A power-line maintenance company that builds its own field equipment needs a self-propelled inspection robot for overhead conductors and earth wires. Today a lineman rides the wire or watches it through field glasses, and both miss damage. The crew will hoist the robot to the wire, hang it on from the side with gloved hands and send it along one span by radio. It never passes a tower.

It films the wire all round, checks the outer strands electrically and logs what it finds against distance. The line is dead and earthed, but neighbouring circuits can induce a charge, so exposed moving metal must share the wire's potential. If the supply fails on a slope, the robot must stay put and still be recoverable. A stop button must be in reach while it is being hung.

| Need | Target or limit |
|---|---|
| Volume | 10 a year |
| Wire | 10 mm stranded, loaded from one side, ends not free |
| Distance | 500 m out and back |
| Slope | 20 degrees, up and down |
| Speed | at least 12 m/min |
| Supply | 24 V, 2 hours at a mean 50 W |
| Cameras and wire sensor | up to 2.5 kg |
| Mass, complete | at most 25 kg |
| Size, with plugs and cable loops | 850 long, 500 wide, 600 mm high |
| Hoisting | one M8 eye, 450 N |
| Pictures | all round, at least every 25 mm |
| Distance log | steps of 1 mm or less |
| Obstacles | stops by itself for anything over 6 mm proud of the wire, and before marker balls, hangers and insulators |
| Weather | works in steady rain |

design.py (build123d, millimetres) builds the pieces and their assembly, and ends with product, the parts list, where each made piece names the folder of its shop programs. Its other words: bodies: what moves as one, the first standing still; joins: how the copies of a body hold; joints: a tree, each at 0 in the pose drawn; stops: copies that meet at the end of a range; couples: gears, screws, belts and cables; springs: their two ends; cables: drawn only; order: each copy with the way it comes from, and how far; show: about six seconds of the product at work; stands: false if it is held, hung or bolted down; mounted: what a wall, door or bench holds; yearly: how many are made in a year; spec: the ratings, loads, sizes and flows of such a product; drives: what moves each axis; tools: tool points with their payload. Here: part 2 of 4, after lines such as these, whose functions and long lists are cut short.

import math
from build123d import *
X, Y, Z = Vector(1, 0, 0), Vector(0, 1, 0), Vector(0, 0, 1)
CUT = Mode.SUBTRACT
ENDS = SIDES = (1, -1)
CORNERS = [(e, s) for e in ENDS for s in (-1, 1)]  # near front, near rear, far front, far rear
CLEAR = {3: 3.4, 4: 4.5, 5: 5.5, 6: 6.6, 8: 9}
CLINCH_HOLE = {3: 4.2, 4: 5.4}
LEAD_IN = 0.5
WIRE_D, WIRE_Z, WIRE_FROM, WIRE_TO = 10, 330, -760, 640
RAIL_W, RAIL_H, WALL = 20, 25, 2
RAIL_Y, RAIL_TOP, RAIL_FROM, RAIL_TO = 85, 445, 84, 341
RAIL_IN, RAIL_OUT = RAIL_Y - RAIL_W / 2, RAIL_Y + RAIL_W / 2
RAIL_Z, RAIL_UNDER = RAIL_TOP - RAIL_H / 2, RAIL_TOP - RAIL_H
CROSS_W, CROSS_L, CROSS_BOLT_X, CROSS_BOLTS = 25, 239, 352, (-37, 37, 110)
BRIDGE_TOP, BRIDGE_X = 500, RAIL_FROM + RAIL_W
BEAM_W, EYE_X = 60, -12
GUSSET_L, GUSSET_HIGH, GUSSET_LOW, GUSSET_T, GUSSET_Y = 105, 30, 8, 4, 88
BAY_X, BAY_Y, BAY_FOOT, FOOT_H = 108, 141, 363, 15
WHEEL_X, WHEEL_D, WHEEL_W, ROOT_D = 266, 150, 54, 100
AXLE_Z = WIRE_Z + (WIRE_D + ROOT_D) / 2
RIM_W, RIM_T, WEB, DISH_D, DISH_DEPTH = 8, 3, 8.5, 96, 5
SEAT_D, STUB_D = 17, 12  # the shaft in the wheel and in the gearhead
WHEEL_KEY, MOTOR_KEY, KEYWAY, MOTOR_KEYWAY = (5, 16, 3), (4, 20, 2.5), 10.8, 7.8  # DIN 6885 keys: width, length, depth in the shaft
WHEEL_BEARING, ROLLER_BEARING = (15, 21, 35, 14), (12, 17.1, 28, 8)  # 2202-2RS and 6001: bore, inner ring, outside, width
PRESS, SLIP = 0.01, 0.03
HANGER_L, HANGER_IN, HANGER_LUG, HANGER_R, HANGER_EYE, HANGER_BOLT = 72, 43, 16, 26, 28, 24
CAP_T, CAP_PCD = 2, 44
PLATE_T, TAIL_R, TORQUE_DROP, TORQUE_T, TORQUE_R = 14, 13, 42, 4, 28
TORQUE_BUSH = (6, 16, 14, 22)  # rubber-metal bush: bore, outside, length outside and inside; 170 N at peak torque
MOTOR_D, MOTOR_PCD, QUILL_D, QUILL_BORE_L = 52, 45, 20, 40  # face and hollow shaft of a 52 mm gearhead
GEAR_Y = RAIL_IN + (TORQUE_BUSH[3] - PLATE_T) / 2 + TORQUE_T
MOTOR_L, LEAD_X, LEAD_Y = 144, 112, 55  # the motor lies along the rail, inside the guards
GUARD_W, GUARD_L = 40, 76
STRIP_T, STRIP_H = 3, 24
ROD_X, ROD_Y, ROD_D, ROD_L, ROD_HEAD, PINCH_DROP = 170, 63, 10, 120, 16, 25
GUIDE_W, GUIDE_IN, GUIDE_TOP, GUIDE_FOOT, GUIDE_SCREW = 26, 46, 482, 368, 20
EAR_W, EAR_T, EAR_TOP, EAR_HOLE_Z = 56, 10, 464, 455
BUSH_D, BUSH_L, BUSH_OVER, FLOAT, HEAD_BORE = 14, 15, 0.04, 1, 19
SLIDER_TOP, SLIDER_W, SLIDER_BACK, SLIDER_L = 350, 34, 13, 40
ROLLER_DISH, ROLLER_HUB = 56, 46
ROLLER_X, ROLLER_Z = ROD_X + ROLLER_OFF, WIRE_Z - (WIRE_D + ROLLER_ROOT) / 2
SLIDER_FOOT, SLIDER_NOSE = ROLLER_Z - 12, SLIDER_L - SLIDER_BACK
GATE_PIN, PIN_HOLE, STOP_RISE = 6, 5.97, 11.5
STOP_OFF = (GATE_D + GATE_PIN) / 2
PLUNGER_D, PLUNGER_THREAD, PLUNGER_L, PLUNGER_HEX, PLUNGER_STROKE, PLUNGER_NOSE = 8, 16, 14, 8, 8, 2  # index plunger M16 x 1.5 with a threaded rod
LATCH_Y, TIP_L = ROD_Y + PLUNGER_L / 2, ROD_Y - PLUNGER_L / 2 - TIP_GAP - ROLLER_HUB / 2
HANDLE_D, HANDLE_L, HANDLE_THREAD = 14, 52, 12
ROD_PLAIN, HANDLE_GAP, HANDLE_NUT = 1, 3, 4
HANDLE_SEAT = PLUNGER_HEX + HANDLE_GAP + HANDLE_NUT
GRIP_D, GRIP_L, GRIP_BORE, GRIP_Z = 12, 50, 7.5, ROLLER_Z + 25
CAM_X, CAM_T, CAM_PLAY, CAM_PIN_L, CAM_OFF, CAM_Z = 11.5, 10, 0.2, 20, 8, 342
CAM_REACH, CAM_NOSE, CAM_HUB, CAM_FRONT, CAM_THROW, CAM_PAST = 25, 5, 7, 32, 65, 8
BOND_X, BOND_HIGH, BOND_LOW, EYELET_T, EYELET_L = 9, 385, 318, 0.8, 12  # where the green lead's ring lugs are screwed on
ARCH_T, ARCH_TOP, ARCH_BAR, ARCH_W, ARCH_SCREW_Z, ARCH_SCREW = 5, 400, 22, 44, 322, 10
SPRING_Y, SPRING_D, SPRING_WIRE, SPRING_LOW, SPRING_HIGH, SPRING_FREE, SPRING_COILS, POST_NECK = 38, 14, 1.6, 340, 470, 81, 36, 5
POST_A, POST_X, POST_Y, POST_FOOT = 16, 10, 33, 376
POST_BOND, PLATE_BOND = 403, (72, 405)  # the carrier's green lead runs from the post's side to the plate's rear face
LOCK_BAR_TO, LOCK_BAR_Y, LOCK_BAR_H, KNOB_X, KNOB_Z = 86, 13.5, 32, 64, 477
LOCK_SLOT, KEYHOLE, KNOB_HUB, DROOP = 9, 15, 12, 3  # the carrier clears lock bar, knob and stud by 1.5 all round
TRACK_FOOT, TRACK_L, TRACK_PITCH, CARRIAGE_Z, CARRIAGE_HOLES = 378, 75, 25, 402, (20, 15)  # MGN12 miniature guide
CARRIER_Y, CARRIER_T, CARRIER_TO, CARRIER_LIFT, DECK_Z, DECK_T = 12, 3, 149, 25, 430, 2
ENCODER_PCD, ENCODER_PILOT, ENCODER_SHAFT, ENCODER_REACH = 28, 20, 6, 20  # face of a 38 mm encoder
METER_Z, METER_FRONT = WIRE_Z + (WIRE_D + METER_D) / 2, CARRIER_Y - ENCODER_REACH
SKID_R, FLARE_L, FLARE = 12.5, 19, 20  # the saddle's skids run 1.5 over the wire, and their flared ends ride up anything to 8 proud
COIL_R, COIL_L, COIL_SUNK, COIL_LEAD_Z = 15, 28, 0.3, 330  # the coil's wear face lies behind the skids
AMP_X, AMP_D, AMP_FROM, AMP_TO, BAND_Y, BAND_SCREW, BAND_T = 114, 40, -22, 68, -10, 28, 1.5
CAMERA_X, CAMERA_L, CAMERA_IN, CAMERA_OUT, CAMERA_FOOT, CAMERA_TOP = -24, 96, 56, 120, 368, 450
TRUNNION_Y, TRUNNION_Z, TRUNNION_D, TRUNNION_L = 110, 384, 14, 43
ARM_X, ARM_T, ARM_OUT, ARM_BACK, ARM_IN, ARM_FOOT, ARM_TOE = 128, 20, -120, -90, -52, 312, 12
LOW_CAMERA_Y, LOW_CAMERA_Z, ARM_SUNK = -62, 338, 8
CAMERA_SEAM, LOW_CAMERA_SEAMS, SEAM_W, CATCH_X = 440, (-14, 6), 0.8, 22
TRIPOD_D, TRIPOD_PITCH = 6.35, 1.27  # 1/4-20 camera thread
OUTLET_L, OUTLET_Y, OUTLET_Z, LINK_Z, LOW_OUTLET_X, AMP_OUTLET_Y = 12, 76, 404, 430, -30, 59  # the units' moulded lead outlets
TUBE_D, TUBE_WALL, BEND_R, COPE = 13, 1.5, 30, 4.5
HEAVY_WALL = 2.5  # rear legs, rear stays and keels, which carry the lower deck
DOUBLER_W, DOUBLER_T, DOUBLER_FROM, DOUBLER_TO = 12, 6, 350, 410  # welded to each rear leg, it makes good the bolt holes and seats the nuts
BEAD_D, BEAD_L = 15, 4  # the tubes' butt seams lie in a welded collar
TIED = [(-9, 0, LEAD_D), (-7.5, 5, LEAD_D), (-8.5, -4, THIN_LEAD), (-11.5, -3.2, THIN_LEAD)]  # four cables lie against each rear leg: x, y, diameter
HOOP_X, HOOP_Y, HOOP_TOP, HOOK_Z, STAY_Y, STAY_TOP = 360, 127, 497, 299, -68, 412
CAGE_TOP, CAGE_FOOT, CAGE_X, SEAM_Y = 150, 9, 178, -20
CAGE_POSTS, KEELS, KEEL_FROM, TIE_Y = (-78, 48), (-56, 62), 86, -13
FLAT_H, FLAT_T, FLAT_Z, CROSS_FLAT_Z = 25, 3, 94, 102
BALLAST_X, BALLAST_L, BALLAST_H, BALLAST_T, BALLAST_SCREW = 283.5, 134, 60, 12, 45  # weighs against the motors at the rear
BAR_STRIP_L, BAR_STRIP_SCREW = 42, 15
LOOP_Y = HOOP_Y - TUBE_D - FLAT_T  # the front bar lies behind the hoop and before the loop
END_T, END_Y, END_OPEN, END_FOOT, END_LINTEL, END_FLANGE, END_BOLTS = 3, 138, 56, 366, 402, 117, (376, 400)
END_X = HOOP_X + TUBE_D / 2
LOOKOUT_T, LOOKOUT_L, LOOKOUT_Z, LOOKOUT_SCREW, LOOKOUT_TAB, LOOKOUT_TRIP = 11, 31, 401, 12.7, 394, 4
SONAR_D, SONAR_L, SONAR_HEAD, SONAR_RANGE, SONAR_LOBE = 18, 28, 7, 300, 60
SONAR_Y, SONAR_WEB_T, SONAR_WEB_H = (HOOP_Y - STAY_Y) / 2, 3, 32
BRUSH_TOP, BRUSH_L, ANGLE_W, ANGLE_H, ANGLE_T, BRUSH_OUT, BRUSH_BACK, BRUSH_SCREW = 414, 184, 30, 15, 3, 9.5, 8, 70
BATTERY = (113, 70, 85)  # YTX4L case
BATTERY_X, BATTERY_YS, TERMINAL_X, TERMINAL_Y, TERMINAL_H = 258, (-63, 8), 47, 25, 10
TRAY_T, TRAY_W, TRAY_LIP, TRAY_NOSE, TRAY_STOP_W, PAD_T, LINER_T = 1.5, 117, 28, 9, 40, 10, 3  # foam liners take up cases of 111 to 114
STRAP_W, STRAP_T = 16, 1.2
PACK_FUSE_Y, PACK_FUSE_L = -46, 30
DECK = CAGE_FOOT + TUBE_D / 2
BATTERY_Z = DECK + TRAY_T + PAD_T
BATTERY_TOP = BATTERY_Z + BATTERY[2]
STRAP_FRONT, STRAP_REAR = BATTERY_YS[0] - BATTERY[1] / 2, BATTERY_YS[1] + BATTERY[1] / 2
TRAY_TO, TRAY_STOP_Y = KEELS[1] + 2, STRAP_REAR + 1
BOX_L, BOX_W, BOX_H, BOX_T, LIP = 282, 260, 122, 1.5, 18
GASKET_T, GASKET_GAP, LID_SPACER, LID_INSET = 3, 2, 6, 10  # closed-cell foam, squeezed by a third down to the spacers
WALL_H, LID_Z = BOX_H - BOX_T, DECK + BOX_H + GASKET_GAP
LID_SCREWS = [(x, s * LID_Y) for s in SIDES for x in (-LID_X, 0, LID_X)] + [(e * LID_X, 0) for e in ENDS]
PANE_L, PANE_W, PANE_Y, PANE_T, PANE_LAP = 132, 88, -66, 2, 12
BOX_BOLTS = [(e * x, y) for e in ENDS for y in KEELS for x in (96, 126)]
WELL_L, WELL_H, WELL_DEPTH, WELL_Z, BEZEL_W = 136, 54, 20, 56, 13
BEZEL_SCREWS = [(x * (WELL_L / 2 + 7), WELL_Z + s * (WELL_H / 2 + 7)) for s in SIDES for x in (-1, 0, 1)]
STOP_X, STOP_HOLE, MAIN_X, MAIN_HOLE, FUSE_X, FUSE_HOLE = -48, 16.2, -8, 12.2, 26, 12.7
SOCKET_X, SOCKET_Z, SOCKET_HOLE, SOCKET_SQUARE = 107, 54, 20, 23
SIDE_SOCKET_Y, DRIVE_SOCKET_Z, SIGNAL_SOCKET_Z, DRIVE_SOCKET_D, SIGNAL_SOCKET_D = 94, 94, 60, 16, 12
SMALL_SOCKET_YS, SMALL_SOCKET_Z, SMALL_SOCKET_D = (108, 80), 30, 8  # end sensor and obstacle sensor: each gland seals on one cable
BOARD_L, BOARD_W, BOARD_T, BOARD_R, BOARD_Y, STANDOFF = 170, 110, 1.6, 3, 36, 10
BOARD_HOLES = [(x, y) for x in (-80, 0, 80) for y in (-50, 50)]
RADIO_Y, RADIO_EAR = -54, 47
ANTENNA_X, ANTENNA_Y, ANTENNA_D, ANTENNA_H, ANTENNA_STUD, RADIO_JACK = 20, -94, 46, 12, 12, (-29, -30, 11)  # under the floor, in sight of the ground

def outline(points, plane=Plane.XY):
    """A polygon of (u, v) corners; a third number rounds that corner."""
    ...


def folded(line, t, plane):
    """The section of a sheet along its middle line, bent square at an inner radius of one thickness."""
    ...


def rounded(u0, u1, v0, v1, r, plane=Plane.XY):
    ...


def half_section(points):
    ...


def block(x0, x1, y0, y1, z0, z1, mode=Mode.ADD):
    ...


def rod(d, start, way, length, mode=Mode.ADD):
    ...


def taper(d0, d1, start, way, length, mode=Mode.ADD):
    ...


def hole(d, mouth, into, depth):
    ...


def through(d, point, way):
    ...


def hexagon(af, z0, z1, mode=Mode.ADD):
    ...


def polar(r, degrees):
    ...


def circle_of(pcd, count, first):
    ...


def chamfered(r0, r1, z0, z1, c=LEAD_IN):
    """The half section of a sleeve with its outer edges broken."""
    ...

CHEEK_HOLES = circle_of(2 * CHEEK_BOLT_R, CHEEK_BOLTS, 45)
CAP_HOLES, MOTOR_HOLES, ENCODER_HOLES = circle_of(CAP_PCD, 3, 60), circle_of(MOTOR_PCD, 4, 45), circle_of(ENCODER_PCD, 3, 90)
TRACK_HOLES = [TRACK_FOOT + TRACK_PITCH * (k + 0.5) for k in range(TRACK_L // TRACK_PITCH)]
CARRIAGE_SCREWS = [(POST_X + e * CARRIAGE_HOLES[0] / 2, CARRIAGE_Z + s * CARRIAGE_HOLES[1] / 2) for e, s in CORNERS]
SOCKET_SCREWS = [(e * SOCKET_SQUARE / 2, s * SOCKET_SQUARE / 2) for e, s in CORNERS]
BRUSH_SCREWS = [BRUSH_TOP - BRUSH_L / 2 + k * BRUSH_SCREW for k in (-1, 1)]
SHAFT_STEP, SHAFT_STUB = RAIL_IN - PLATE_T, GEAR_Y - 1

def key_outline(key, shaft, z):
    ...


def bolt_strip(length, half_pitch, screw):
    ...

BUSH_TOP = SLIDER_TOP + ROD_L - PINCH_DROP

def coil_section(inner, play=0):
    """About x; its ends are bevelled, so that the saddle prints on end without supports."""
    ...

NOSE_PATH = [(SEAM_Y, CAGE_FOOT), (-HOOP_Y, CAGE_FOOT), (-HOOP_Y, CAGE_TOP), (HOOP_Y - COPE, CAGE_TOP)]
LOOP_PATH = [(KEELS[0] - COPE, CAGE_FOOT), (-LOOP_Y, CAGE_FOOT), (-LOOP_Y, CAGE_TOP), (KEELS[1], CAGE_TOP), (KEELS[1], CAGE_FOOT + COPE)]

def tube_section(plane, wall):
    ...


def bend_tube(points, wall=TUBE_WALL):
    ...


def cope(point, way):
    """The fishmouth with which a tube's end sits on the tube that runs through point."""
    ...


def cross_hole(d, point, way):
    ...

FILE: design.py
def make_sensor_web():
    """It ties the rear stay to the leg, and carries the obstacle sensor."""
    half = (HOOP_Y + STAY_Y - TUBE_D) / 2
    with BuildPart() as part:
        extrude(rounded(-half, half, -SONAR_WEB_H / 2, SONAR_WEB_H / 2, 1), SONAR_WEB_T)
        through(SONAR_D + 0.3, (0, 0, 0), Z)
    return part.part


def make_leg_doubler():
    with BuildPart() as part:
        block(0, DOUBLER_T, -DOUBLER_W / 2, DOUBLER_W / 2, DOUBLER_FROM, DOUBLER_TO)
        for z in END_BOLTS:
            through(CLEAR[4], (0, 0, z), X)
    return part.part


def make_seam_collar():
    with BuildPart() as part:
        revolve(chamfered((TUBE_D + 0.25) / 2, BEAD_D / 2, -BEAD_L / 2, BEAD_L / 2), Axis.Z)
    return part.part


def make_cage_nose():
    with BuildPart() as part:
        bend_tube(NOSE_PATH)
        cope((HOOP_Y, CAGE_TOP, 0), Y)
        cross_hole(CLEAR[4], (-HOOP_Y, FLAT_Z, 0), X)
    return part.part


def make_cage_loop():
    with BuildPart() as part:
        bend_tube(LOOP_PATH)
        for y in KEELS:
            cope((y, CAGE_FOOT, 0), Z)
        cross_hole(CLEAR[4], (-LOOP_Y, FLAT_Z, 0), X)
    return part.part


def straight_tube(start, end, coped=(), holes=(), wall=TUBE_WALL):
    """Along z between the axes of the tubes that it meets, which run along y."""
    first, last = start + COPE * (start in coped), end - COPE * (end in coped)
    with BuildPart() as part:
        extrude(tube_section(Plane.XY.offset(first), wall), last - first)
        for z in coped:
            cope((0, 0, z), Y)
        for d, z in holes:
            cross_hole(d, (0, 0, z), X)
    return part.part


def make_hoop_stay():
    return straight_tube(HOOK_Z - TUBE_D / 2, STAY_TOP, holes=[(CLEAR[4], z) for z in END_BOLTS])


def make_cage_post():
    return straight_tube(CAGE_FOOT, CAGE_TOP, (CAGE_FOOT, CAGE_TOP), [(3, FLAT_Z - FLAT_H)])


def make_cage_stub():
    return straight_tube(FLAT_Z - FLAT_H / 2, CAGE_TOP, (CAGE_TOP,))


def make_cage_tie():
    return straight_tube(CAGE_X, HOOP_X, (CAGE_X, HOOP_X), [(3, CAGE_X + 30)])


def make_keel():
    return straight_tube(KEEL_FROM, HOOP_X, (HOOP_X,), [(CLEAR[4], x) for x in {x for x, y in BOX_BOLTS if x > 0}], HEAVY_WALL)


def flat_bar(start, end, holes=()):
    with BuildPart() as part:
        block(start, end, -FLAT_H / 2, FLAT_H / 2, 0, FLAT_T)
        for x in holes:
            through(CLEAR[4], (x, 0, 0), Z)
    return part.part


def make_front_bar():
    half = (HOOP_X - CAGE_X) / 2
    ballast = BALLAST_X - CAGE_X - half
    return flat_bar(-half - 6, half + 6, (-half, 2 * BAR_STRIP_SCREW - half, half, ballast - BALLAST_SCREW, ballast + BALLAST_SCREW))


def make_ballast_bar():
    """z = 0 is the face on the front bar; its top is level with the bar's."""
    with BuildPart() as part:
        block(-BALLAST_L / 2, BALLAST_L / 2, FLAT_H / 2 - BALLAST_H, FLAT_H / 2, 0, BALLAST_T)
        for e in ENDS:
            through(4, (e * BALLAST_SCREW, 0, 0), Z)
    return part.part


def make_bar_strip():
    return bolt_strip(BAR_STRIP_L, BAR_STRIP_SCREW, 4)


def make_post_bar():
    return flat_bar(CAGE_POSTS[0] - 5, CAGE_POSTS[1] + 5)


def make_loop_bar():
    return flat_bar(-LOOP_Y - 5, KEELS[1] + 5)


def make_end_plate():
    """x = 0 is the face on the hoop."""
    t, shoulder = END_T, RAIL_UNDER - 2 * END_T
    half = [(LOOKOUT_SCREW + 7, LOOKOUT_TAB, 3), (LOOKOUT_SCREW + 7, END_LINTEL, 3), (END_OPEN, END_LINTEL, 4), (END_OPEN, END_FOOT, 2), (END_Y, END_FOOT, 2), (END_Y, shoulder, 2)]
    with BuildPart() as part:
        extrude(outline(half + [(-y, z, r) for y, z, r in half[::-1]], Plane.YZ), t, dir=X)
        extrude(folded([(t / 2, shoulder - t), (t / 2, RAIL_UNDER - t / 2), (RAIL_TO - END_X, RAIL_UNDER - t / 2)], t, Plane.XZ), END_FLANGE, both=True)
        for s in SIDES:
            for z in END_BOLTS:
                for y in (HOOP_Y, STAY_Y):
                    through(CLEAR[4], (0, s * y, z), X)
            through(CLEAR[3], (0, s * LOOKOUT_SCREW, LOOKOUT_Z), X)
            for y in CROSS_BOLTS[1:]:
                through(CLEAR[5], (CROSS_BOLT_X - END_X, s * y, 0), Z)
    return part.part


ANGLE_SECTION = [(0, 0), (ANGLE_H, 0), (ANGLE_H, ANGLE_T), (ANGLE_T, ANGLE_T), (ANGLE_T, ANGLE_W), (0, ANGLE_W)]


def brush_angle(side):
    with BuildPart() as part:
        extrude(outline([(x, side * y) for x, y in ANGLE_SECTION], Plane.XY.offset(BRUSH_TOP)), BRUSH_L, dir=-Z)
        for z in END_BOLTS:
            through(CLEAR[4], (0, side * (-STAY_Y - END_OPEN), z), X)
        for z in BRUSH_SCREWS:
            through(CLEAR[3], (BRUSH_OUT, 0, z), Y)
    return part.part


def make_front_brush_angle():
    return brush_angle(-1)


def make_rear_brush_angle():
    return brush_angle(1)


def make_battery_tray():
    """The strap turns on the bend of its nose; a tab at the rear stops the batteries."""
    t, half, nose, stop = TRAY_T, (TRAY_W + TRAY_T) / 2, STRAP_FRONT + TRAY_T / 2, TRAY_STOP_Y + TRAY_T / 2
    with BuildPart() as part:
        extrude(folded([(-half, TRAY_LIP), (-half, t / 2), (half, t / 2), (half, TRAY_LIP)], t, Plane.XZ.offset(-STRAP_FRONT - 3 * t)), TRAY_TO - STRAP_FRONT - 3 * t, dir=Y)
        extrude(rounded(-TRAY_STOP_W / 2 - 3, TRAY_STOP_W / 2 + 3, stop - 4 * t, TRAY_TO + 3, 1.4), t, mode=CUT)
        extrude(folded([(nose, TRAY_NOSE), (nose, t / 2), (0, t / 2)], t, Plane.YZ), TRAY_W / 2 - 3 * t, both=True)
        extrude(folded([(0, t / 2), (stop, t / 2), (stop, TRAY_LIP)], t, Plane.YZ), TRAY_STOP_W / 2, both=True)
    return part.part


def make_battery_pad():
    with BuildPart() as part:
        extrude(rounded(2 - TRAY_W / 2, TRAY_W / 2 - 2, STRAP_FRONT + 4, STRAP_REAR - 5, 4), PAD_T)
    return part.part


def make_tray_liner():
    with BuildPart() as part:
        extrude(rounded(STRAP_FRONT + 6, STRAP_REAR - 4, BATTERY_Z + 1, DECK + TRAY_LIP, 2), LINER_T)
    return part.part


# ---------------------------------------------------------------- control box

def make_box_body():
    t, y = BOX_T, (BOX_W - BOX_T) / 2
    with BuildPart() as part:
        extrude(folded([(-y, WALL_H), (-y, t / 2), (y, t / 2), (y, WALL_H)], t, Plane.YZ), BOX_L / 2 - t, both=True)
        extrude(rounded(-WELL_L / 2, WELL_L / 2, WELL_Z - WELL_H / 2, WELL_Z + WELL_H / 2, 2, Plane.XZ), BOX_W, mode=CUT)
        front = BEZEL_SCREWS + [(e * SOCKET_X + u, SOCKET_Z + v) for e in ENDS for u, v in SOCKET_SCREWS]
        for x, z in front:
            hole(CLEAR[3], (x, 0, z), -Y, BOX_W)
        for e in ENDS:
            hole(SOCKET_HOLE + 0.4, (e * SOCKET_X, 0, SOCKET_Z), -Y, BOX_W)
        for x, y in [(x, BOARD_Y + y) for x, y in BOARD_HOLES] + [(e * RADIO_EAR, RADIO_Y) for e in ENDS]:
            hole(CLINCH_HOLE[3], (x, y, 0), Z, t)
        for x, y in BOX_BOLTS:
            hole(CLINCH_HOLE[4], (x, y, 0), Z, t)
        hole(ANTENNA_STUD + 0.3, (ANTENNA_X, ANTENNA_Y, 0), Z, t)
    return part.part


def make_box_side():
    y = BOX_W / 2
    with BuildPart() as part:
        extrude(outline([(-y, 0, 2 * BOX_T), (y, 0, 2 * BOX_T), (y, WALL_H), (-y, WALL_H)]), BOX_T)
        through(DRIVE_SOCKET_D + 0.3, (SIDE_SOCKET_Y, DRIVE_SOCKET_Z, 0), Z)
        through(SIGNAL_SOCKET_D + 0.3, (SIDE_SOCKET_Y, SIGNAL_SOCKET_Z, 0), Z)
        for y in SMALL_SOCKET_YS:
            through(SMALL_SOCKET_D + 0.3, (y, SMALL_SOCKET_Z, 0), Z)
    return part.part


def make_switch_well():
    """z = 0 is the face that carries the switches; the walls rise to the box's front."""
    t, x, y = BOX_T, (WELL_L + BOX_T) / 2, (WELL_H + BOX_T) / 2
    with BuildPart() as part:
        extrude(folded([(-x, WELL_DEPTH), (-x, -t / 2), (x, -t / 2), (x, WELL_DEPTH)], t, Plane.XZ), WELL_H / 2 - t, both=True)
        extrude(folded([(-y, WELL_DEPTH), (-y, -t / 2), (y, -t / 2), (y, WELL_DEPTH)], t, Plane.YZ), WELL_L / 2 - t, both=True)
        for x, d in ((STOP_X, STOP_HOLE), (MAIN_X, MAIN_HOLE), (FUSE_X, FUSE_HOLE)):
            through(d, (x, 0, 0), Z)
    return part.part


def make_bezel():
    x, y = WELL_L / 2, WELL_H / 2
    with BuildPart() as part:
        extrude(rounded(-x - BEZEL_W, x + BEZEL_W, -y - BEZEL_W, y + BEZEL_W, 4), BOX_T)
        extrude(rounded(-x, x, -y, y, 2), BOX_T, mode=CUT)
        for u, z in BEZEL_SCREWS:
            through(CLEAR[3], (u, z - WELL_Z, 0), Z)
    return part.part


def lid_blank(thickness, opening, holes):
    with BuildPart() as part:
        extrude(rounded(-BOX_L / 2, BOX_L / 2, -BOX_W / 2, BOX_W / 2, 2), thickness)
        extrude(opening, thickness, mode=CUT)
        for x, y in LID_SCREWS:
            through(holes, (x, y, 0), Z)
    return part.part


def make_lid():
    x, y = PANE_L / 2 - PANE_LAP, PANE_W / 2 - PANE_LAP
    return lid_blank(BOX_T, rounded(-x, x, PANE_Y - y, PANE_Y + y, 5), CLEAR[3])  # the radio's lamps are read through it


def box_mouth():
    return rounded(LIP - BOX_L / 2, BOX_L / 2 - LIP, LIP - BOX_W / 2, BOX_W / 2 - LIP, 4)


def make_box_rim():
    return lid_blank(BOX_T, box_mouth(), CLINCH_HOLE[3])  # one unbroken face for the gasket


def make_lid_gasket():
    return lid_blank(GASKET_T, box_mouth(), LID_SPACER)


def make_lid_pane():
    with BuildPart() as part:
        extrude(rounded(-PANE_L / 2, PANE_L / 2, -PANE_W / 2, PANE_W / 2, 2), PANE_T)
    return part.part


def make_control_board():
    with BuildPart() as part:
        extrude(rounded(-BOARD_L / 2, BOARD_L / 2, -BOARD_W / 2, BOARD_W / 2, BOARD_R), BOARD_T)
        for x, y in BOARD_HOLES:
            through(3.2, (x, y, 0), Z)
    return part.part


# ---------------------------------------------------------------- standard parts

def cap_screw(d, length):
    head, key = {3: (5.5, 2.5), 4: (7, 3), 5: (8.5, 4), 6: (10, 5), TRIPOD_D: (9.5, 4.76)}[d]
    with BuildPart() as part:
        revolve(half_section([(0, -length), (d / 2, -length), (d / 2, 0), (head / 2, 0), (head / 2, 0.9 * d), (0.45 * head, d), (0, d)]), Axis.Z)
        hexagon(key, 0.45 * d, d, CUT)
    return part.part


def button_screw(d, length):
    head, high, key = {3: (5.7, 1.65, 2), 4: (7.6, 2.2, 2.5), 5: (9.5, 2.75, 3), 6: (10.5, 3.3, 4)}[d]
    with BuildPart() as part:
        revolve(half_section([(0, -length), (d / 2, -length), (d / 2, 0), (head / 2, 0), (head / 2, 0.15 * high), (0.42 * head, 0.55 * high), (0.24 * head, high), (0, high)]), Axis.Z)
        hexagon(key, 0.35 * high, high, CUT)
    return part.part


def hex_bolt(d, length):
    with BuildPart() as part:
        hexagon(10, 0, 4)
        rod(d, (0, 0, 0), -Z, length)
    return part.part


def set_screw(d, length):
    with BuildPart() as part:
        rod(d, (0, 0, 0), -Z, length)
        hexagon(d / 2, -0.4 * length, 0, CUT)
    return part.part


def lock_nut(d):
    af, body, high = {3: (5.5, 2.4, 4), 4: (7, 3.2, 5), 5: (8, 4.7, 6.2), 6: (10, 5.2, 7), 8: (13, 6.8, 9.2)}[d]
    with BuildPart() as part:
        hexagon(af, 0, body)
        taper(0.94 * af, 0.8 * af, (0, 0, body), Z, high - body)
        through(d, (0, 0, 0), Z)
    return part.part


def thin_nut():
    with BuildPart() as part:
        hexagon(13, 0, HANDLE_NUT)
        through(8, (0, 0, 0), Z)
    return part.part


def dome_nut():
    with BuildPart() as part:
        hexagon(8, 0, 4)
        revolve(half_section([(0, 4), (3.8, 4), (3.8, 10, 3.6), (0, 10)]), Axis.Z)
        hole(5, (0, 0, 0), Z, 7)
    return part.part


def ring(bore, outside, high):
    with BuildPart() as part:
        rod(outside, (0, 0, 0), Z, high)
        through(bore, (0, 0, 0), Z)
    return part.part


def clinch_nut(d):
    with BuildPart() as part:
        rod({3: 6.3, 4: 7.9}[d], (0, 0, 0), Z, d / 2)
        rod(CLINCH_HOLE[d], (0, 0, 0), -Z, 0.9)
        through(d, (0, 0, 0), Z)
    return part.part


def pin(d, length):
    with BuildPart() as part:
        revolve(chamfered(0, d / 2, 0, length, d / 10), Axis.Z)
    return part.part


def inner_ring(bearing):
    return ring(bearing[0], bearing[1], bearing[3])


def outer_ring(bearing):
    return ring(bearing[1] + 0.4, bearing[2], bearing[3])


def make_key(key, shaft, z):
    with BuildPart() as part:
        extrude(key_outline(key, shaft, z), key[0])
    return part.part


# ---------------------------------------------------------------- bought units

def make_wire():
    with BuildPart() as part:
        rod(WIRE_D, (WIRE_FROM, 0, 0), X, WIRE_TO - WIRE_FROM)
    return part.part


def make_lifting_eye():
    with BuildPart() as part:
        with Locations((0, 0, 21)):
            Torus(15, 4, rotation=(90, 0, 0))
        taper(20, 15, (0, 0, 0), Z, 6)
        rod(8, (0, 0, 0), -Z, 32)
    return part.part


def make_gearmotor():
    """z = 0 is the gearhead's face; the motor, then brake and encoder under one cap, lie along x."""
    half = MOTOR_D / 2
    with BuildPart() as part:
        extrude(rounded(-half, 44, -half, half, 6), MOTOR_D)
        rod(44, (0, 0, half), X, MOTOR_L - 28)
        rod(46, (MOTOR_L - 28, 0, half), X, 28)
        rod(12, (MOTOR_L - 14, 0, half), Z, LEAD_Y + 5 - half)
        rod(8, (MOTOR_L - 14, 0, LEAD_Y), -X, MOTOR_L - 14 - LEAD_X)
        rod(10, (MOTOR_L, 0, half), X, 5)  # the brake's hand release
        block(MOTOR_L + 2, MOTOR_L + 5, -3, 3, half, LEAD_Y)
        through(QUILL_D + 0.1, (0, 0, 0), Z)
        for u, v in MOTOR_HOLES:
            hole(5, (u, v, 0), Z, 10)
    return part.part


def make_gearmotor_quill():
    """The gearhead's hollow shaft; the stub's end washer sits in its counterbore."""
    with BuildPart() as part:
        revolve(chamfered(STUB_D / 2, QUILL_D / 2, SHAFT_STUB, GEAR_Y + MOTOR_D + 1), Axis.Z)
        hole(QUILL_D - 4, (0, 0, SHAFT_STUB + QUILL_BORE_L), Z, MOTOR_D)
        block(0, MOTOR_KEYWAY, -MOTOR_KEY[0] / 2, MOTOR_KEY[0] / 2, SHAFT_STUB, SHAFT_STUB + QUILL_BORE_L, CUT)
    return part.part


def make_torque_bush():
    bore, outside, short, long = TORQUE_BUSH
    with BuildPart() as part:
        revolve(chamfered(4, (outside + BUSH_OVER) / 2, -short / 2, short / 2), Axis.Z)
        rod(10, (0, 0, -long / 2), Z, long)
        through(bore + 0.1, (0, 0, 0), Z)
    return part.part


def make_encoder_shaft():
    with BuildPart() as part:
        revolve(chamfered(0, (ENCODER_SHAFT - SLIP) / 2, METER_FRONT, CARRIER_Y + 15), Axis.Z)
        block(2.5, ENCODER_SHAFT, -ENCODER_SHAFT, ENCODER_SHAFT, METER_FRONT, METER_FRONT + 10, CUT)
    return part.part


def make_guide_rod():
    """ISO 7379 shoulder screw; z = 0 is its shoulder."""
    with BuildPart() as part:
        rod(ROD_D - 0.04, (0, 0, 0), Z, ROD_L)
        rod(ROD_HEAD, (0, 0, ROD_L), Z, 7)
        rod(8, (0, 0, 0), -Z, 13)
        hexagon(5, ROD_L + 3, ROD_L + 7, CUT)
    return part.part


def make_spring_post():
    neck = GUIDE_IN - SPRING_Y
    with BuildPart() as part:
        hexagon(7, 0, 1)
        rod(POST_NECK, (0, 0, 0), Z, neck + SPRING_D / 2 + 0.2)
        rod(8, (0, 0, neck + SPRING_D / 2 + 0.2), Z, 0.6)
        rod(4, (0, 0, 0), -Z, 7)
    return part.part


def make_plunger_barrel():
    """z = 0 is the face under its hexagon."""
    with BuildPart() as part:
        rod(PLUNGER_THREAD, (0, 0, 0), -Z, PLUNGER_L)
        hexagon(17, 0, PLUNGER_HEX)
        through(PLUNGER_D + 0.05, (0, 0, 0), Z)
    return part.part


def make_plunger_pin():
    r, tip, end = PLUNGER_D / 2, -PLUNGER_L - PLUNGER_STROKE, HANDLE_SEAT + HANDLE_THREAD
    with BuildPart() as part:
        revolve(half_section([(0, tip), (1, tip), (r, tip + PLUNGER_NOSE), (r, end - LEAD_IN), (r - LEAD_IN, end), (0, end)]), Axis.Z)
    return part.part


def make_ring_lug():
    with BuildPart() as part:
        rod(6.5, (0, 0, 0), Z, EYELET_T)
        block(0, 7, -1.5, 1.5, 0, EYELET_T)
        rod(3.6, (6, 0, 1.8), X, EYELET_L - 6)
        through(3.2, (0, 0, 0), Z)
    return part.part


def make_guide_track():
    with BuildPart() as part:
        block(-6, 6, -8, 0, TRACK_FOOT, TRACK_FOOT + TRACK_L)
        for s in SIDES:
            block(s * 5, s * 7, -6.5, -4.5, TRACK_FOOT, TRACK_FOOT + TRACK_L, CUT)
        for z in TRACK_HOLES:
            through(3.5, (0, 0, z), Y)
            hole(6, (0, -8, z), Y, 4.5)
    return part.part


def make_guide_carriage():
    with BuildPart() as part:
        block(-13.5, 13.5, -13, -3, CARRIAGE_Z - 17, CARRIAGE_Z + 17)
        block(-6.05, 6.05, -8.05, 0, TRACK_FOOT, TRACK_FOOT + TRACK_L, CUT)
        for s in SIDES:
            block(s * 5.05, s * 7, -6.45, -4.55, CARRIAGE_Z - 17, CARRIAGE_Z + 17)
        for x, z in CARRIAGE_SCREWS:
            hole(3, (x - POST_X, -13, z), Y, 4)
    return part.part


def make_encoder():
    with BuildPart() as part:
        revolve(half_section([(0, -CARRIER_T), (ENCODER_PILOT / 2, -CARRIER_T), (ENCODER_PILOT / 2, 0), (19, 0), (19, 32, 2), (0, 32)]), Axis.Z)
        hole(ENCODER_SHAFT + 0.05, (0, 0, -CARRIER_T), Z, 18)
        for u, v in ENCODER_HOLES:
            hole(3, (u, -v, 0), Z, 7)
    return part.part


def make_sensing_coil():
    with BuildPart() as part:
        revolve(coil_section(SKID_R + COIL_SUNK, 0.05), Axis.X)
        split(bisect_by=Plane.XY)
    return part.part


def make_amplifier():
    with BuildPart() as part:
        revolve(half_section([(0, AMP_FROM), (AMP_D / 2, AMP_FROM, 2), (AMP_D / 2, AMP_TO, 9), (0, AMP_TO)]), Axis.Z)
        for e in ENDS:
            rod(8, (6 * e, 0, AMP_OUTLET_Y), Y, AMP_D / 2 + OUTLET_L)
    return part.part


def make_amplifier_band():
    r = AMP_D / 2
    with BuildPart() as part:
        rod(AMP_D + 2 * BAND_T, (0, -7, r), Y, 14)
        block(-r - BAND_T, r + BAND_T, -7, 7, 0, r)
        block(-BAND_SCREW - 6, BAND_SCREW + 6, -7, 7, 0, BAND_T)
        block(-r, r, -7, 7, -r, r, CUT)
        block(r - 10, r - 2, -7, 7, r + 10, r + 24)  # its tightening lug and screw
        rod(7, (r - 2, 0, r + 20), X, 3)
        through(AMP_D, (0, 0, r), Y)
        for e in ENDS:
            through(CLEAR[4], (e * BAND_SCREW, 0, 0), Z)
    return part.part


def make_star_knob():
    with BuildPart() as part:
        revolve(chamfered(0, KNOB_HUB / 2, 0, 12, 1.5), Axis.Z)
        rod(34, (0, 0, 10), Z, 11)
        for u, v in circle_of(40, 7, 90):
            through(10, (u, v, 0), Z)
        hole(16, (0, 0, 21), -Z, 1)
        rod(6, (0, 0, 0), -Z, 20)
    return part.part


def make_clamp_knob():
    """z = 0 is its tip."""
    with BuildPart() as part:
        rod(5, (0, 0, 0), Z, 14)
        rod(10, (0, 0, 13), Z, 4)
        revolve(chamfered(0, 12, 17, 25, 1), Axis.Z)
        for u, v in circle_of(25, 20, 0):
            through(2, (u, v, 0), Z)
    return part.part


def seam(x0, x1, y0, y1, r, z):
    """The groove round a case where two of its shells meet."""
    with BuildSketch(Plane.XY.offset(z)) as sketch:
        with Locations(((x0 + x1) / 2, (y0 + y1) / 2)):
            Rectangle(x1 - x0, y1 - y0)
            RectangleRounded(x1 - x0 - 2 * SEAM_W, y1 - y0 - 2 * SEAM_W, r - SEAM_W, mode=CUT)
    return sketch.sketch


def make_camera():
    """Its lens looks down at the wire; each end has a socket for the mount."""
    half = CAMERA_L / 2
    with BuildPart() as part:
        block(-half, half, CAMERA_IN, CAMERA_OUT, CAMERA_FOOT, CAMERA_TOP - 2)
        fillet(part.edges(), 4)
        extrude(rounded(10 - half, half - 10, CAMERA_IN + 8, CAMERA_OUT - 8, 18, Plane.XY.offset(CAMERA_TOP - 2)), 2)
        extrude(seam(-half, half, CAMERA_IN, CAMERA_OUT, 4, CAMERA_SEAM), SEAM_W, mode=CUT)
        extrude(rounded(CATCH_X - 8, CATCH_X + 8, CAMERA_OUT - 7, CAMERA_OUT - 1, 2, Plane.XY.offset(CAMERA_TOP)), -6)  # the lid's catch
        sight = Vector(0, CAMERA_IN + 14, CAMERA_FOOT + 16)
        aim = (Vector(0, 0, WIRE_Z) - sight).normalized()
        rod(28, sight, aim, 32)
        hole(21, sight + aim * 30, aim, 2)
        taper(10, 7, (-half, OUTLET_Y, OUTLET_Z), -X, OUTLET_L)
        taper(10, 7, (0, CAMERA_IN, LINK_Z), -Y, OUTLET_L)
        for e in ENDS:
            hole(TRIPOD_D, (e * half, TRUNNION_Y, TRUNNION_Z), -e * X, 9)
    return part.part


def make_low_camera():
    """The origin is the mouth of its socket; its lens looks up at the wire's underside."""
    with BuildPart() as part:
        block(-44, 0, -20, 22, -44, 12)
        fillet(part.edges(), 3)
        for z in LOW_CAMERA_SEAMS:
            extrude(seam(-44, 0, -20, 22, 3, z), SEAM_W, mode=CUT)
        sight = Vector(-22, 12, -30)
        aim = (Vector(-22, -LOW_CAMERA_Y, WIRE_Z - LOW_CAMERA_Z) - sight).normalized()
        rod(22, sight, aim, 22)
        hole(16, sight + aim * 20, aim, 2)
        taper(10, 7, (LOW_OUTLET_X, 0, 12), Z, OUTLET_L)
        hole(TRIPOD_D, (0, 0, 0), -X, 9)
    return part.part


def make_brush():
    """A strip brush from its back at y = 0; the tufts at the wire's height lie parted."""
    with BuildPart() as part:
        block(-BRUSH_BACK / 2, BRUSH_BACK / 2, -BRUSH_BACK, 0, BRUSH_TOP - BRUSH_L, BRUSH_TOP)
        corners = [(1 - BRUSH_BACK, BRUSH_TOP), (1 - BRUSH_BACK, BRUSH_TOP - BRUSH_L)]
        for k in range(BRUSH_L // 4):
            z = BRUSH_TOP - BRUSH_L + 4 * k
            tip = 0.2 - END_OPEN + (WIRE_D / 2 + 0.5) * (abs(z + 2 - WIRE_Z) < WIRE_D / 2 + 2)
            corners += [(-BRUSH_BACK - 6, z), (tip, z + 0.6), (tip, z + 3.4)]
        extrude(outline(corners + [(-BRUSH_BACK - 6, BRUSH_TOP)], Plane.YZ), 2.5, both=True)
        for z in BRUSH_SCREWS:
            hole(3, (0, 0, z), -Y, 6.5)
    return part.part


def make_battery():
    l, w, h = BATTERY
    with BuildPart() as part:
        extrude(rounded(-l / 2, l / 2, -w / 2, w / 2, 3), h - 19)
        extrude(rounded(1 - l / 2, l / 2 - 1, 1 - w / 2, w / 2 - 1, 3), h - 18)  # the seam under its lid
        extrude(rounded(-l / 2, l / 2, -w / 2, w / 2, 3, Plane.XY.offset(h - 18)), 18)
        chamfer(part.edges().group_by(Axis.Z)[-1], 1.5)
        extrude(rounded(-45, 45, 2, 26, 3, Plane.XY.offset(h)), -0.8, mode=CUT)
        for e in ENDS:
            block(e * (TERMINAL_X - 10), e * l, -TERMINAL_Y + 10, -w, h - TERMINAL_H, h, CUT)
    return part.part


def make_terminal_boot():
    with BuildPart() as part:
        block(-8, 8, -8, 8, 0, TERMINAL_H)
        fillet(part.edges().group_by(Axis.Z)[-1], 3)
    return part.part


def make_battery_strap():
    """It passes round the tray's nose and under both keels, and touches no cut edge."""
    def loop(t):
        rounds = [(STRAP_FRONT + 2 * TRAY_T, DECK + 2 * TRAY_T, 2 * TRAY_T), (KEELS[0], CAGE_FOOT, TUBE_D / 2), (KEELS[1], CAGE_FOOT, TUBE_D / 2), (STRAP_REAR - 1, BATTERY_TOP - 1, 1), (STRAP_FRONT + 1, BATTERY_TOP - 1, 1)]
        leads = [(Vector(b[:2]) - Vector(a[:2]), a, b) for a, b in zip(rounds, rounds[1:] + rounds[:1])]
        with BuildSketch(Plane.YZ) as sketch:
            corners = []
            for run, a, b in leads:
                out = math.degrees(math.atan2(run.Y, run.X) - math.acos((a[2] - b[2]) / run.length))
                corners += [Vector(y, z) + Vector(polar(r + t, out)) for y, z, r in (a, b)]
            Polygon(*corners, align=None)
            for y, z, r in rounds:
                with Locations((y, z)):
                    Circle(r + t)
        return sketch.sketch
    with BuildPart() as part:
        extrude(loop(STRAP_T), STRAP_W / 2, both=True)
        extrude(loop(0), STRAP_W / 2, both=True, mode=CUT)
    return part.part


def make_cable_tie():
    """Round a rear leg and the cables beside it."""
    with BuildPart() as part:
        for grow, mode in ((1, Mode.ADD), (0, CUT)):
            with BuildSketch():
                Circle(TUBE_D / 2 + grow)
                for x, y, d in TIED:
                    with Locations((x, y)):
                        Circle(d / 2 + grow)
                make_hull()
            extrude(amount=2, both=True, mode=mode)
        block(0, 5, -TUBE_D / 2 - 4.5, -TUBE_D / 2 - 0.3, -3, 3)
    return part.part


def make_pack_fuse():
    with BuildPart() as part:
        extrude(rounded(-6, 6, -PACK_FUSE_L / 2, PACK_FUSE_L / 2, 2), 9)
        extrude(rounded(-5, 5, -11, 11, 2), 18)
    return part.part


def make_buckle():
    with BuildPart() as part:
        extrude(rounded(-11, 11, -17, 17, 3), 7)
        block(-8, 8, -12, 6, 4, 7, CUT)
        rod(6, (-8, -3, 5), X, 16)
    return part.part


def make_battery_plug():
    with BuildPart() as part:
        block(-10, 10, -16, 16, 0, 13)
        fillet(part.edges().filter_by(Axis.Y), 1.5)
        block(-11.5, 11.5, -3, 3, 0, 14)
        block(-3, 3, -10, 8, 13, 16)
    return part.part


def make_power_socket():
    """Flange receptacle; z = 0 is the box's outer face."""
    with BuildPart() as part:
        extrude(rounded(-15, 15, -15, 15, 3), 3)
        rod(SOCKET_HOLE, (0, 0, -12), Z, 27)
        for u, v in SOCKET_SCREWS:
            through(CLEAR[3], (u, v, 0), Z)
    return part.part


def make_power_plug():
    with BuildPart() as part:
        revolve(half_section([(SOCKET_HOLE / 2, 6), (13, 6), (14, 7), (14, 26), (11, 29), (10, 56), (12, 57), (12, 68), (7, 72), (0, 72), (0, 15), (SOCKET_HOLE / 2, 15)]), Axis.Z)
        for u, v in circle_of(30, 12, 0):
            hole(3, (u, v, 6), Z, 20)
        block(-2.5, 2.5, 12, 15, 16, 25)  # the key that marks its top
        block(-14, 14, -4, 4, 59, 67)  # the cable clamp's ears and screws
        for e in ENDS:
            rod(4.5, (e * 11.5, 4, 63), Y, 3)
    return part.part


def make_plug_boot():
    with BuildPart() as part:
        revolve(half_section([(0, 72), (7.5, 72), (7.5, 82), (6, 83), (5, 102), (6.5, 103), (6.5, 108), (0, 108)]), Axis.Z)
    return part.part


def panel_part(points):
    """A round part that stands in a panel's hole; z = 0 is the panel's face."""
    with BuildPart() as part:
        revolve(half_section([(0, points[0][1]), *points, (0, points[-1][1])]), Axis.Z)
    return part.part


def panel_nut(d):
    with BuildPart() as part:
        hexagon(d + 3, 0, 3)
        through(d, (0, 0, 0), Z)
    return part.part


def side_socket(d):
    return panel_part([(d / 2, -12), (d / 2, 0), (d / 2 + 3, 0), (d / 2 + 3, 3), (d / 2, 3), (d / 2, 12)])


def side_plug(d):
    """A fluted coupling ring, the body, and the gland's nut."""
    r = d / 2
    with BuildPart() as part:
        revolve(half_section([(r, 4), (1.6 * r, 4), (1.6 * r, 18), (1.4 * r, 20), (1.4 * r, 24), (1.1 * r, 24), (1.1 * r, 30), (0.8 * r, 32), (0, 32), (0, 12), (r, 12)]), Axis.Z)
        hexagon(2.4 * r, 25, 29)
        for u, v in circle_of(3.3 * r, 10, 0):
            hole(0.4 * r, (u, v, 4), Z, 11)
    return part.part


def make_antenna():
    return panel_part([(ANTENNA_STUD / 2, -12), (ANTENNA_STUD / 2, 0), (ANTENNA_D / 2, 0), (ANTENNA_D / 2, ANTENNA_H, 6)])


def make_end_sensor():
    """Its lens looks down, and its lead leaves to the rear."""
    with BuildPart() as part:
        extrude(rounded(-LOOKOUT_L / 2, LOOKOUT_L / 2, -15, 5, 1.5, Plane.YZ), LOOKOUT_T / 2, both=True)
        block(-3.5, 3.5, -9, 9, -15, -14.5, CUT)
        taper(7, 5, (0, LOOKOUT_L / 2, -8), Y, OUTLET_L)
        for s in SIDES:
            through(3, (0, s * LOOKOUT_SCREW, 0), X)
    return part.part


def make_obstacle_sensor():
    """Its sound leaves along z, and its lead by the moulded tail."""
    r = SONAR_D / 2
    return panel_part([(2.5, -SONAR_L - OUTLET_L), (3.5, -SONAR_L), (r - LEAD_IN, -SONAR_L), (r, LEAD_IN - SONAR_L), (r, 0), (r + 2, 0), (r + 2, SONAR_HEAD, 1), (r - 2, SONAR_HEAD), (r - 2, SONAR_HEAD - 0.5)])


def make_stop_button():
    return panel_part([(7, -26), (7, -9), (8, -9), (8, 0), (9.5, 0), (9.5, 5), (6, 5), (6, 8), (10, 8), (10, 16, 3)])


def make_main_switch():
    return panel_part([(5.5, -26), (5.5, -8), (6, -8), (6, 0), (8, 0), (8, 3), (5, 3), (5, 7), (2, 8), (3, 19, 1.5)])


def make_fuse_holder():
    return panel_part([(5, -32), (5, -9), (6, -9), (6, 0), (8, 0), (8, 3), (6.5, 3), (6.5, 12, 1)])


def make_radio():
    with BuildPart() as part:
        extrude(rounded(-RADIO_EAR - 6, RADIO_EAR + 6, -12, 12, 3), 2)
        extrude(rounded(-40, 40, -22, 22, 3), 22)
        rod(8, RADIO_JACK, Y, 10)
        for e in ENDS:
            through(CLEAR[3], (e * RADIO_EAR, 0, 0), Z)
    return part.part


# ---------------------------------------------------------------- places

def at(x, y, z, up=Z, across=None):
    """A place whose z points along up, and whose x along across."""
    return Plane((x, y, z), x_dir=across or (Y if abs(up.X) > 0.5 else X), z_dir=up).location


def turned(x, y, z, way):
    """Upright, and turned half round where way is -1."""
    return at(x, y, z, Z, way * X)


def wheels(y, up=Y, u=0, v=0):
    return [at(e * WHEEL_X + u, y, AXLE_Z + v, up, X) for e in ENDS]

def gates(y, up=Y, rise=0):
    return [at(e * ROLLER_X, y, ROLLER_Z + rise, up, X) for e in ENDS]


def hoops(x):
    return [at(e * x, 0, 0, X, Y) for e in ENDS]


def box_front(x, z, depth=0, up=-Y):
    return at(x, depth - BOX_W / 2, DECK + z, up, X)


BAY_POST_X, BAY_POST_Y = BAY_X - RAIL_W / 2, BAY_Y - RAIL_W / 2
TRACK_Y, PLATE_FACE, DECK_TOP = POST_Y - POST_A / 2, CARRIER_Y - CARRIER_T, DECK_Z + DECK_T
KNOB_Y = PLATE_FACE - (LOCK_BAR_Y - CARRIER_Y)
WELL_FLOOR = BOX_T + WELL_DEPTH
END_FACE = END_X + END_T
HOOP_BOLTS = [(e, z) for e in ENDS for z in END_BOLTS]
CELLS = [(e * BATTERY_X, y, way) for e in ENDS for y, way in zip(BATTERY_YS, SIDES)]
FRONT_HOLES = [(e * SOCKET_X + u, SOCKET_Z + v) for e in ENDS for u, v in SOCKET_SCREWS]
DRIVE_SOCKETS, SIGNAL_SOCKETS = ([at(e * BOX_L / 2, SIDE_SOCKET_Y, DECK + z, e * X) for e in ENDS] for z in (DRIVE_SOCKET_Z, SIGNAL_SOCKET_Z))
END_SOCKETS, OBSTACLE_SOCKETS = ([at(e * BOX_L / 2, y, DECK + SMALL_SOCKET_Z, e * X) for e in ENDS] for y in SMALL_SOCKET_YS)
CAM_Y, BUSH_Y = CAM_OFF - ROD_Y, RAIL_IN - PLATE_T / 2
TRUNNION_X = CAMERA_X + CAMERA_L / 2
PLUG_X, PLUG_Y, CHARGE_OFF, CHARGE_Y = 214, -60, 40, 12
LUGS = [at(e * (ROD_X - BOND_X), -RAIL_IN, BOND_HIGH, -Y, -Z) for e in ENDS] + [at(e * (ROD_X + SLIDER_NOSE), -ROD_Y, BOND_LOW, e * X, -Z) for e in ENDS]
LUGS += [at(POST_X + POST_A / 2, POST_Y, POST_BOND, X, -Z), at(PLATE_BOND[0], CARRIER_Y, PLATE_BOND[1], Y, -Z)]

PLACES = {
    "Wire": [at(0, 0, WIRE_Z)],
    "Half rail": [turned(0, s * RAIL_Y, RAIL_Z, e) for e, s in CORNERS],
    "Cross member": [Location((e * (RAIL_TO + CROSS_W / 2), 0, RAIL_Z), (0, 90 - 90 * e, 0)) for e in ENDS],
    "Bridge post": [turned(e * (BRIDGE_X - RAIL_W / 2), s * RAIL_Y, RAIL_TOP, e) for e, s in CORNERS],
    "Bridge bar": [at(0, -s * RAIL_Y, BRIDGE_TOP - RAIL_W / 2) for s in SIDES],
    "Cross beam": [at(EYE_X, 0, BRIDGE_TOP - RAIL_W / 2)],
    "Gusset": [at(e * BRIDGE_X, s * GUSSET_Y + e * GUSSET_T / 2, RAIL_TOP, -e * Y, e * X) for e, s in CORNERS],
    "Bay bar": [at(0, -s * BAY_POST_Y, RAIL_Z) for s in SIDES],
    "Bay arm": [at(e * BAY_POST_X, s * (BAY_Y + RAIL_OUT) / 2, RAIL_Z) for e, s in CORNERS],
    "Bay leg": [turned(e * BAY_POST_X, s * BAY_POST_Y, BAY_FOOT + FOOT_H, s) for e, s in CORNERS],
    "Bay foot": [turned(e * BAY_POST_X, 0, BAY_FOOT, s) for e, s in CORNERS],
    "Arm lug": [at(ARM_X, 0, RAIL_UNDER)],
    "Sensor post": [at(POST_X, POST_Y, 0)],
    "Lock bar": [at(0, LOCK_BAR_Y, BRIDGE_TOP)],
    "Rail sleeve": [at(e * WHEEL_X + k * HANGER_BOLT, s * RAIL_IN, RAIL_Z, s * Y) for e, s in CORNERS for k in SIDES],
    "Guide sleeve": [at(e * ROD_X + k * GUIDE_SCREW, s * RAIL_IN, RAIL_Z, s * Y) for e, s in CORNERS for k in SIDES],
    "Cross sleeve": [at(e * CROSS_BOLT_X, y, RAIL_UNDER) for e in ENDS for y in CROSS_BOLTS],
    "Eye sleeve": [at(EYE_X, 0, BRIDGE_TOP - RAIL_W)],
    "Lifting eye": [at(EYE_X, 0, BRIDGE_TOP)],
    "Eye washer": [at(EYE_X, 0, BRIDGE_TOP - RAIL_W, -Z)],
    "Eye nut": [at(EYE_X, 0, BRIDGE_TOP - RAIL_W - 1.6, -Z)],

    "Wheel cheek": [at(e * WHEEL_X, 0, AXLE_Z, s * Y, X) for e, s in CORNERS],
    "Tyre": wheels(0),
    "Cheek screw": [at(e * WHEEL_X + u, -WEB, AXLE_Z + v, -Y) for e in ENDS for u, v in CHEEK_HOLES],
    "Cheek nut": [at(e * WHEEL_X + u, WEB, AXLE_Z + v, Y) for e in ENDS for u, v in CHEEK_HOLES],
    "Wheel shaft": wheels(0),
    "Wheel key": wheels(0),
    "Wheel spacer": wheels(-HANGER_IN),
    "Shaft washer": wheels(-HANGER_IN - WHEEL_BEARING[3], -Y),
    "Shaft bolt": wheels(-HANGER_IN - WHEEL_BEARING[3] - 3, -Y),
    "Wheel hanger": wheels(-HANGER_IN, -Y),
    "Front inner ring": wheels(-HANGER_IN, -Y),
    "Front outer ring": wheels(-HANGER_IN, -Y),
    "Bearing cap": wheels(CAP_T - HANGER_IN, -Y),
    "Cap screw": [at(e * WHEEL_X + u, CAP_T - HANGER_IN, AXLE_Z + v, Y) for e in ENDS for u, v in CAP_HOLES],
    "Motor plate": wheels(RAIL_IN, -Y),
    "Rear inner ring": wheels(SHAFT_STEP),
    "Rear outer ring": wheels(SHAFT_STEP),
    "Gearmotor": [at(e * WHEEL_X, GEAR_Y, AXLE_Z, Y, -e * X) for e in ENDS],
    "Gearmotor shaft": wheels(0),
    "Motor key": wheels(0),
    "Stub washer": wheels(SHAFT_STUB + QUILL_BORE_L),
    "Stub screw": wheels(SHAFT_STUB + QUILL_BORE_L + 2),
    "Torque arm": wheels(GEAR_Y, -Y),
    "Torque bush": wheels(BUSH_Y, v=-TORQUE_DROP),
    "Torque bolt": wheels(BUSH_Y - TORQUE_BUSH[3] / 2, -Y, v=-TORQUE_DROP),
    "Torque nut": wheels(GEAR_Y, v=-TORQUE_DROP),
    "Motor screw": [at(e * WHEEL_X + u, GEAR_Y - TORQUE_T, AXLE_Z + v, -Y) for e in ENDS for u, v in MOTOR_HOLES],
    "Motor guard": [at(e * WHEEL_X, RAIL_OUT + GUARD_W / 2, RAIL_Z) for e in ENDS],
    "Plate bolt": [at(e * WHEEL_X + k * HANGER_BOLT, RAIL_OUT + WALL, RAIL_Z, Y) for e, k in CORNERS],
    "Hanger strip": [at(e * WHEEL_X, -RAIL_OUT, RAIL_Z, -Y) for e in ENDS],
    "Hanger bolt": [at(e * WHEEL_X + k * HANGER_BOLT, -RAIL_OUT - STRIP_T, RAIL_Z, -Y) for e, k in CORNERS],

    "Guide block": [turned(e * ROD_X, s * ROD_Y, 0, s) for e, s in CORNERS],
    "Guide bush": [at(e * ROD_X, -ROD_Y, z) for e in ENDS for z in (GUIDE_FOOT, BUSH_TOP - BUSH_L)],
    "Float bush": [at(e * ROD_X, ROD_Y, BUSH_TOP - BUSH_L) for e in ENDS],
    "Guide strip": [at(e * ROD_X, s * RAIL_OUT, RAIL_Z, s * Y) for e, s in CORNERS],
    "Guide screw": [at(e * ROD_X + k * GUIDE_SCREW, s * (RAIL_OUT + STRIP_T), RAIL_Z, s * Y) for e, s in CORNERS for k in SIDES],
    "Guide nut": [at(e * ROD_X + k * GUIDE_SCREW, s * (RAIL_IN - EAR_T), RAIL_Z, -s * Y) for e, s in CORNERS for k in SIDES],
    "Guide rod": [at(e * ROD_X, s * ROD_Y, SLIDER_TOP) for e, s in CORNERS],
    "Upper spring post": [at(e * ROD_X, s * GUIDE_IN, SPRING_HIGH, -s * Y) for e, s in CORNERS],
    "Lower spring post": [at(e * ROD_X, s * GUIDE_IN, SPRING_LOW, -s * Y) for e, s in CORNERS],
    "Pinch spring": [at(e * ROD_X, s * SPRING_Y, SPRING_LOW + POST_NECK / 2) for e, s in CORNERS],
    "Latch slider": [turned(e * ROD_X, -ROD_Y, 0, e) for e in ENDS],
    "Fork slider": [turned(e * ROD_X, ROD_Y, 0, e) for e in ENDS],
    "Arch": [at(e * (ROD_X - SLIDER_BACK), 0, 0, -e * X, -e * Y) for e in ENDS],
    "Arch screw": [at(e * (ROD_X - SLIDER_BACK - ARCH_T), s * ROD_Y + k * ARCH_SCREW, ARCH_SCREW_Z, -e * X) for e, s in CORNERS for k in SIDES],
    "Gate pin": [at(e * (ROD_X - SLIDER_BACK), ROD_Y, ROLLER_Z, e * X) for e in ENDS],
    "Stop pin": [at(e * (ROD_X - SLIDER_BACK), ROD_Y - STOP_OFF, ROLLER_Z + STOP_RISE, e * X) for e in ENDS],
    "Gate axle": [at(e * ROLLER_X, 0, ROLLER_Z, Y, Z) for e in ENDS],
    "Pinch roller": gates(0),
    "Roller inner ring": [at(e * ROLLER_X, s * ROLLER_HUB / 2, ROLLER_Z, -s * Y) for e, s in CORNERS],
    "Roller outer ring": [at(e * ROLLER_X, s * ROLLER_HUB / 2, ROLLER_Z, -s * Y) for e, s in CORNERS],
    "Roller spacer": gates(ROLLER_BEARING[3] - ROLLER_HUB / 2),
    "Gate tip": gates(-ROLLER_HUB / 2, -Y),
    "Plunger barrel": gates(-LATCH_Y, -Y),
    "Plunger pin": gates(-LATCH_Y, -Y),
    "Handle nut": gates(-LATCH_Y - PLUNGER_HEX - HANDLE_GAP, -Y),
    "Latch handle": gates(-LATCH_Y - HANDLE_SEAT, -Y),
    "Cam pin": [at(e * (ROD_X + SLIDER_NOSE - CAM_PIN_L), CAM_Y, CAM_Z, e * X) for e in ENDS],
    "Lift cam": [at(e * (ROD_X + CAM_X), CAM_Y, CAM_Z) for e in ENDS],
    "Slide grip": [at(e * (ROD_X + CAM_X), CAM_Y - CAM_FRONT, GRIP_Z, -Y) for e in ENDS],
    "Grip screw": [at(e * (ROD_X + CAM_X), CAM_Y - CAM_FRONT - GRIP_L, GRIP_Z, -Y) for e in ENDS],
    "Ring lug": LUGS,
    "Lock washer": [place * Pos(0, 0, EYELET_T) for place in LUGS],
    "Lug screw": [place * Pos(0, 0, EYELET_T + 0.4) for place in LUGS],

    "Guide track": [at(POST_X, TRACK_Y, 0)],
    "Guide carriage": [at(POST_X, TRACK_Y, 0)],
    "Track screw": [at(POST_X, TRACK_Y - 3.5, z, -Y) for z in TRACK_HOLES],
    "Carrier plate": [at(0, CARRIER_Y, 0)],
    "Carriage screw": [at(x, PLATE_FACE, z, -Y) for x, z in CARRIAGE_SCREWS],
    "Carrier deck": [at(0, 0, DECK_Z)],
    "Amplifier": [at(AMP_X, 0, DECK_TOP + AMP_D / 2, Y)],
    "Amplifier band": [at(AMP_X, BAND_Y, DECK_TOP)],
    "Band screw": [at(AMP_X + e * BAND_SCREW, BAND_Y, DECK_TOP + BAND_T) for e in ENDS],
    "Band nut": [at(AMP_X + e * BAND_SCREW, BAND_Y, DECK_Z - CARRIER_T, -Z) for e in ENDS],
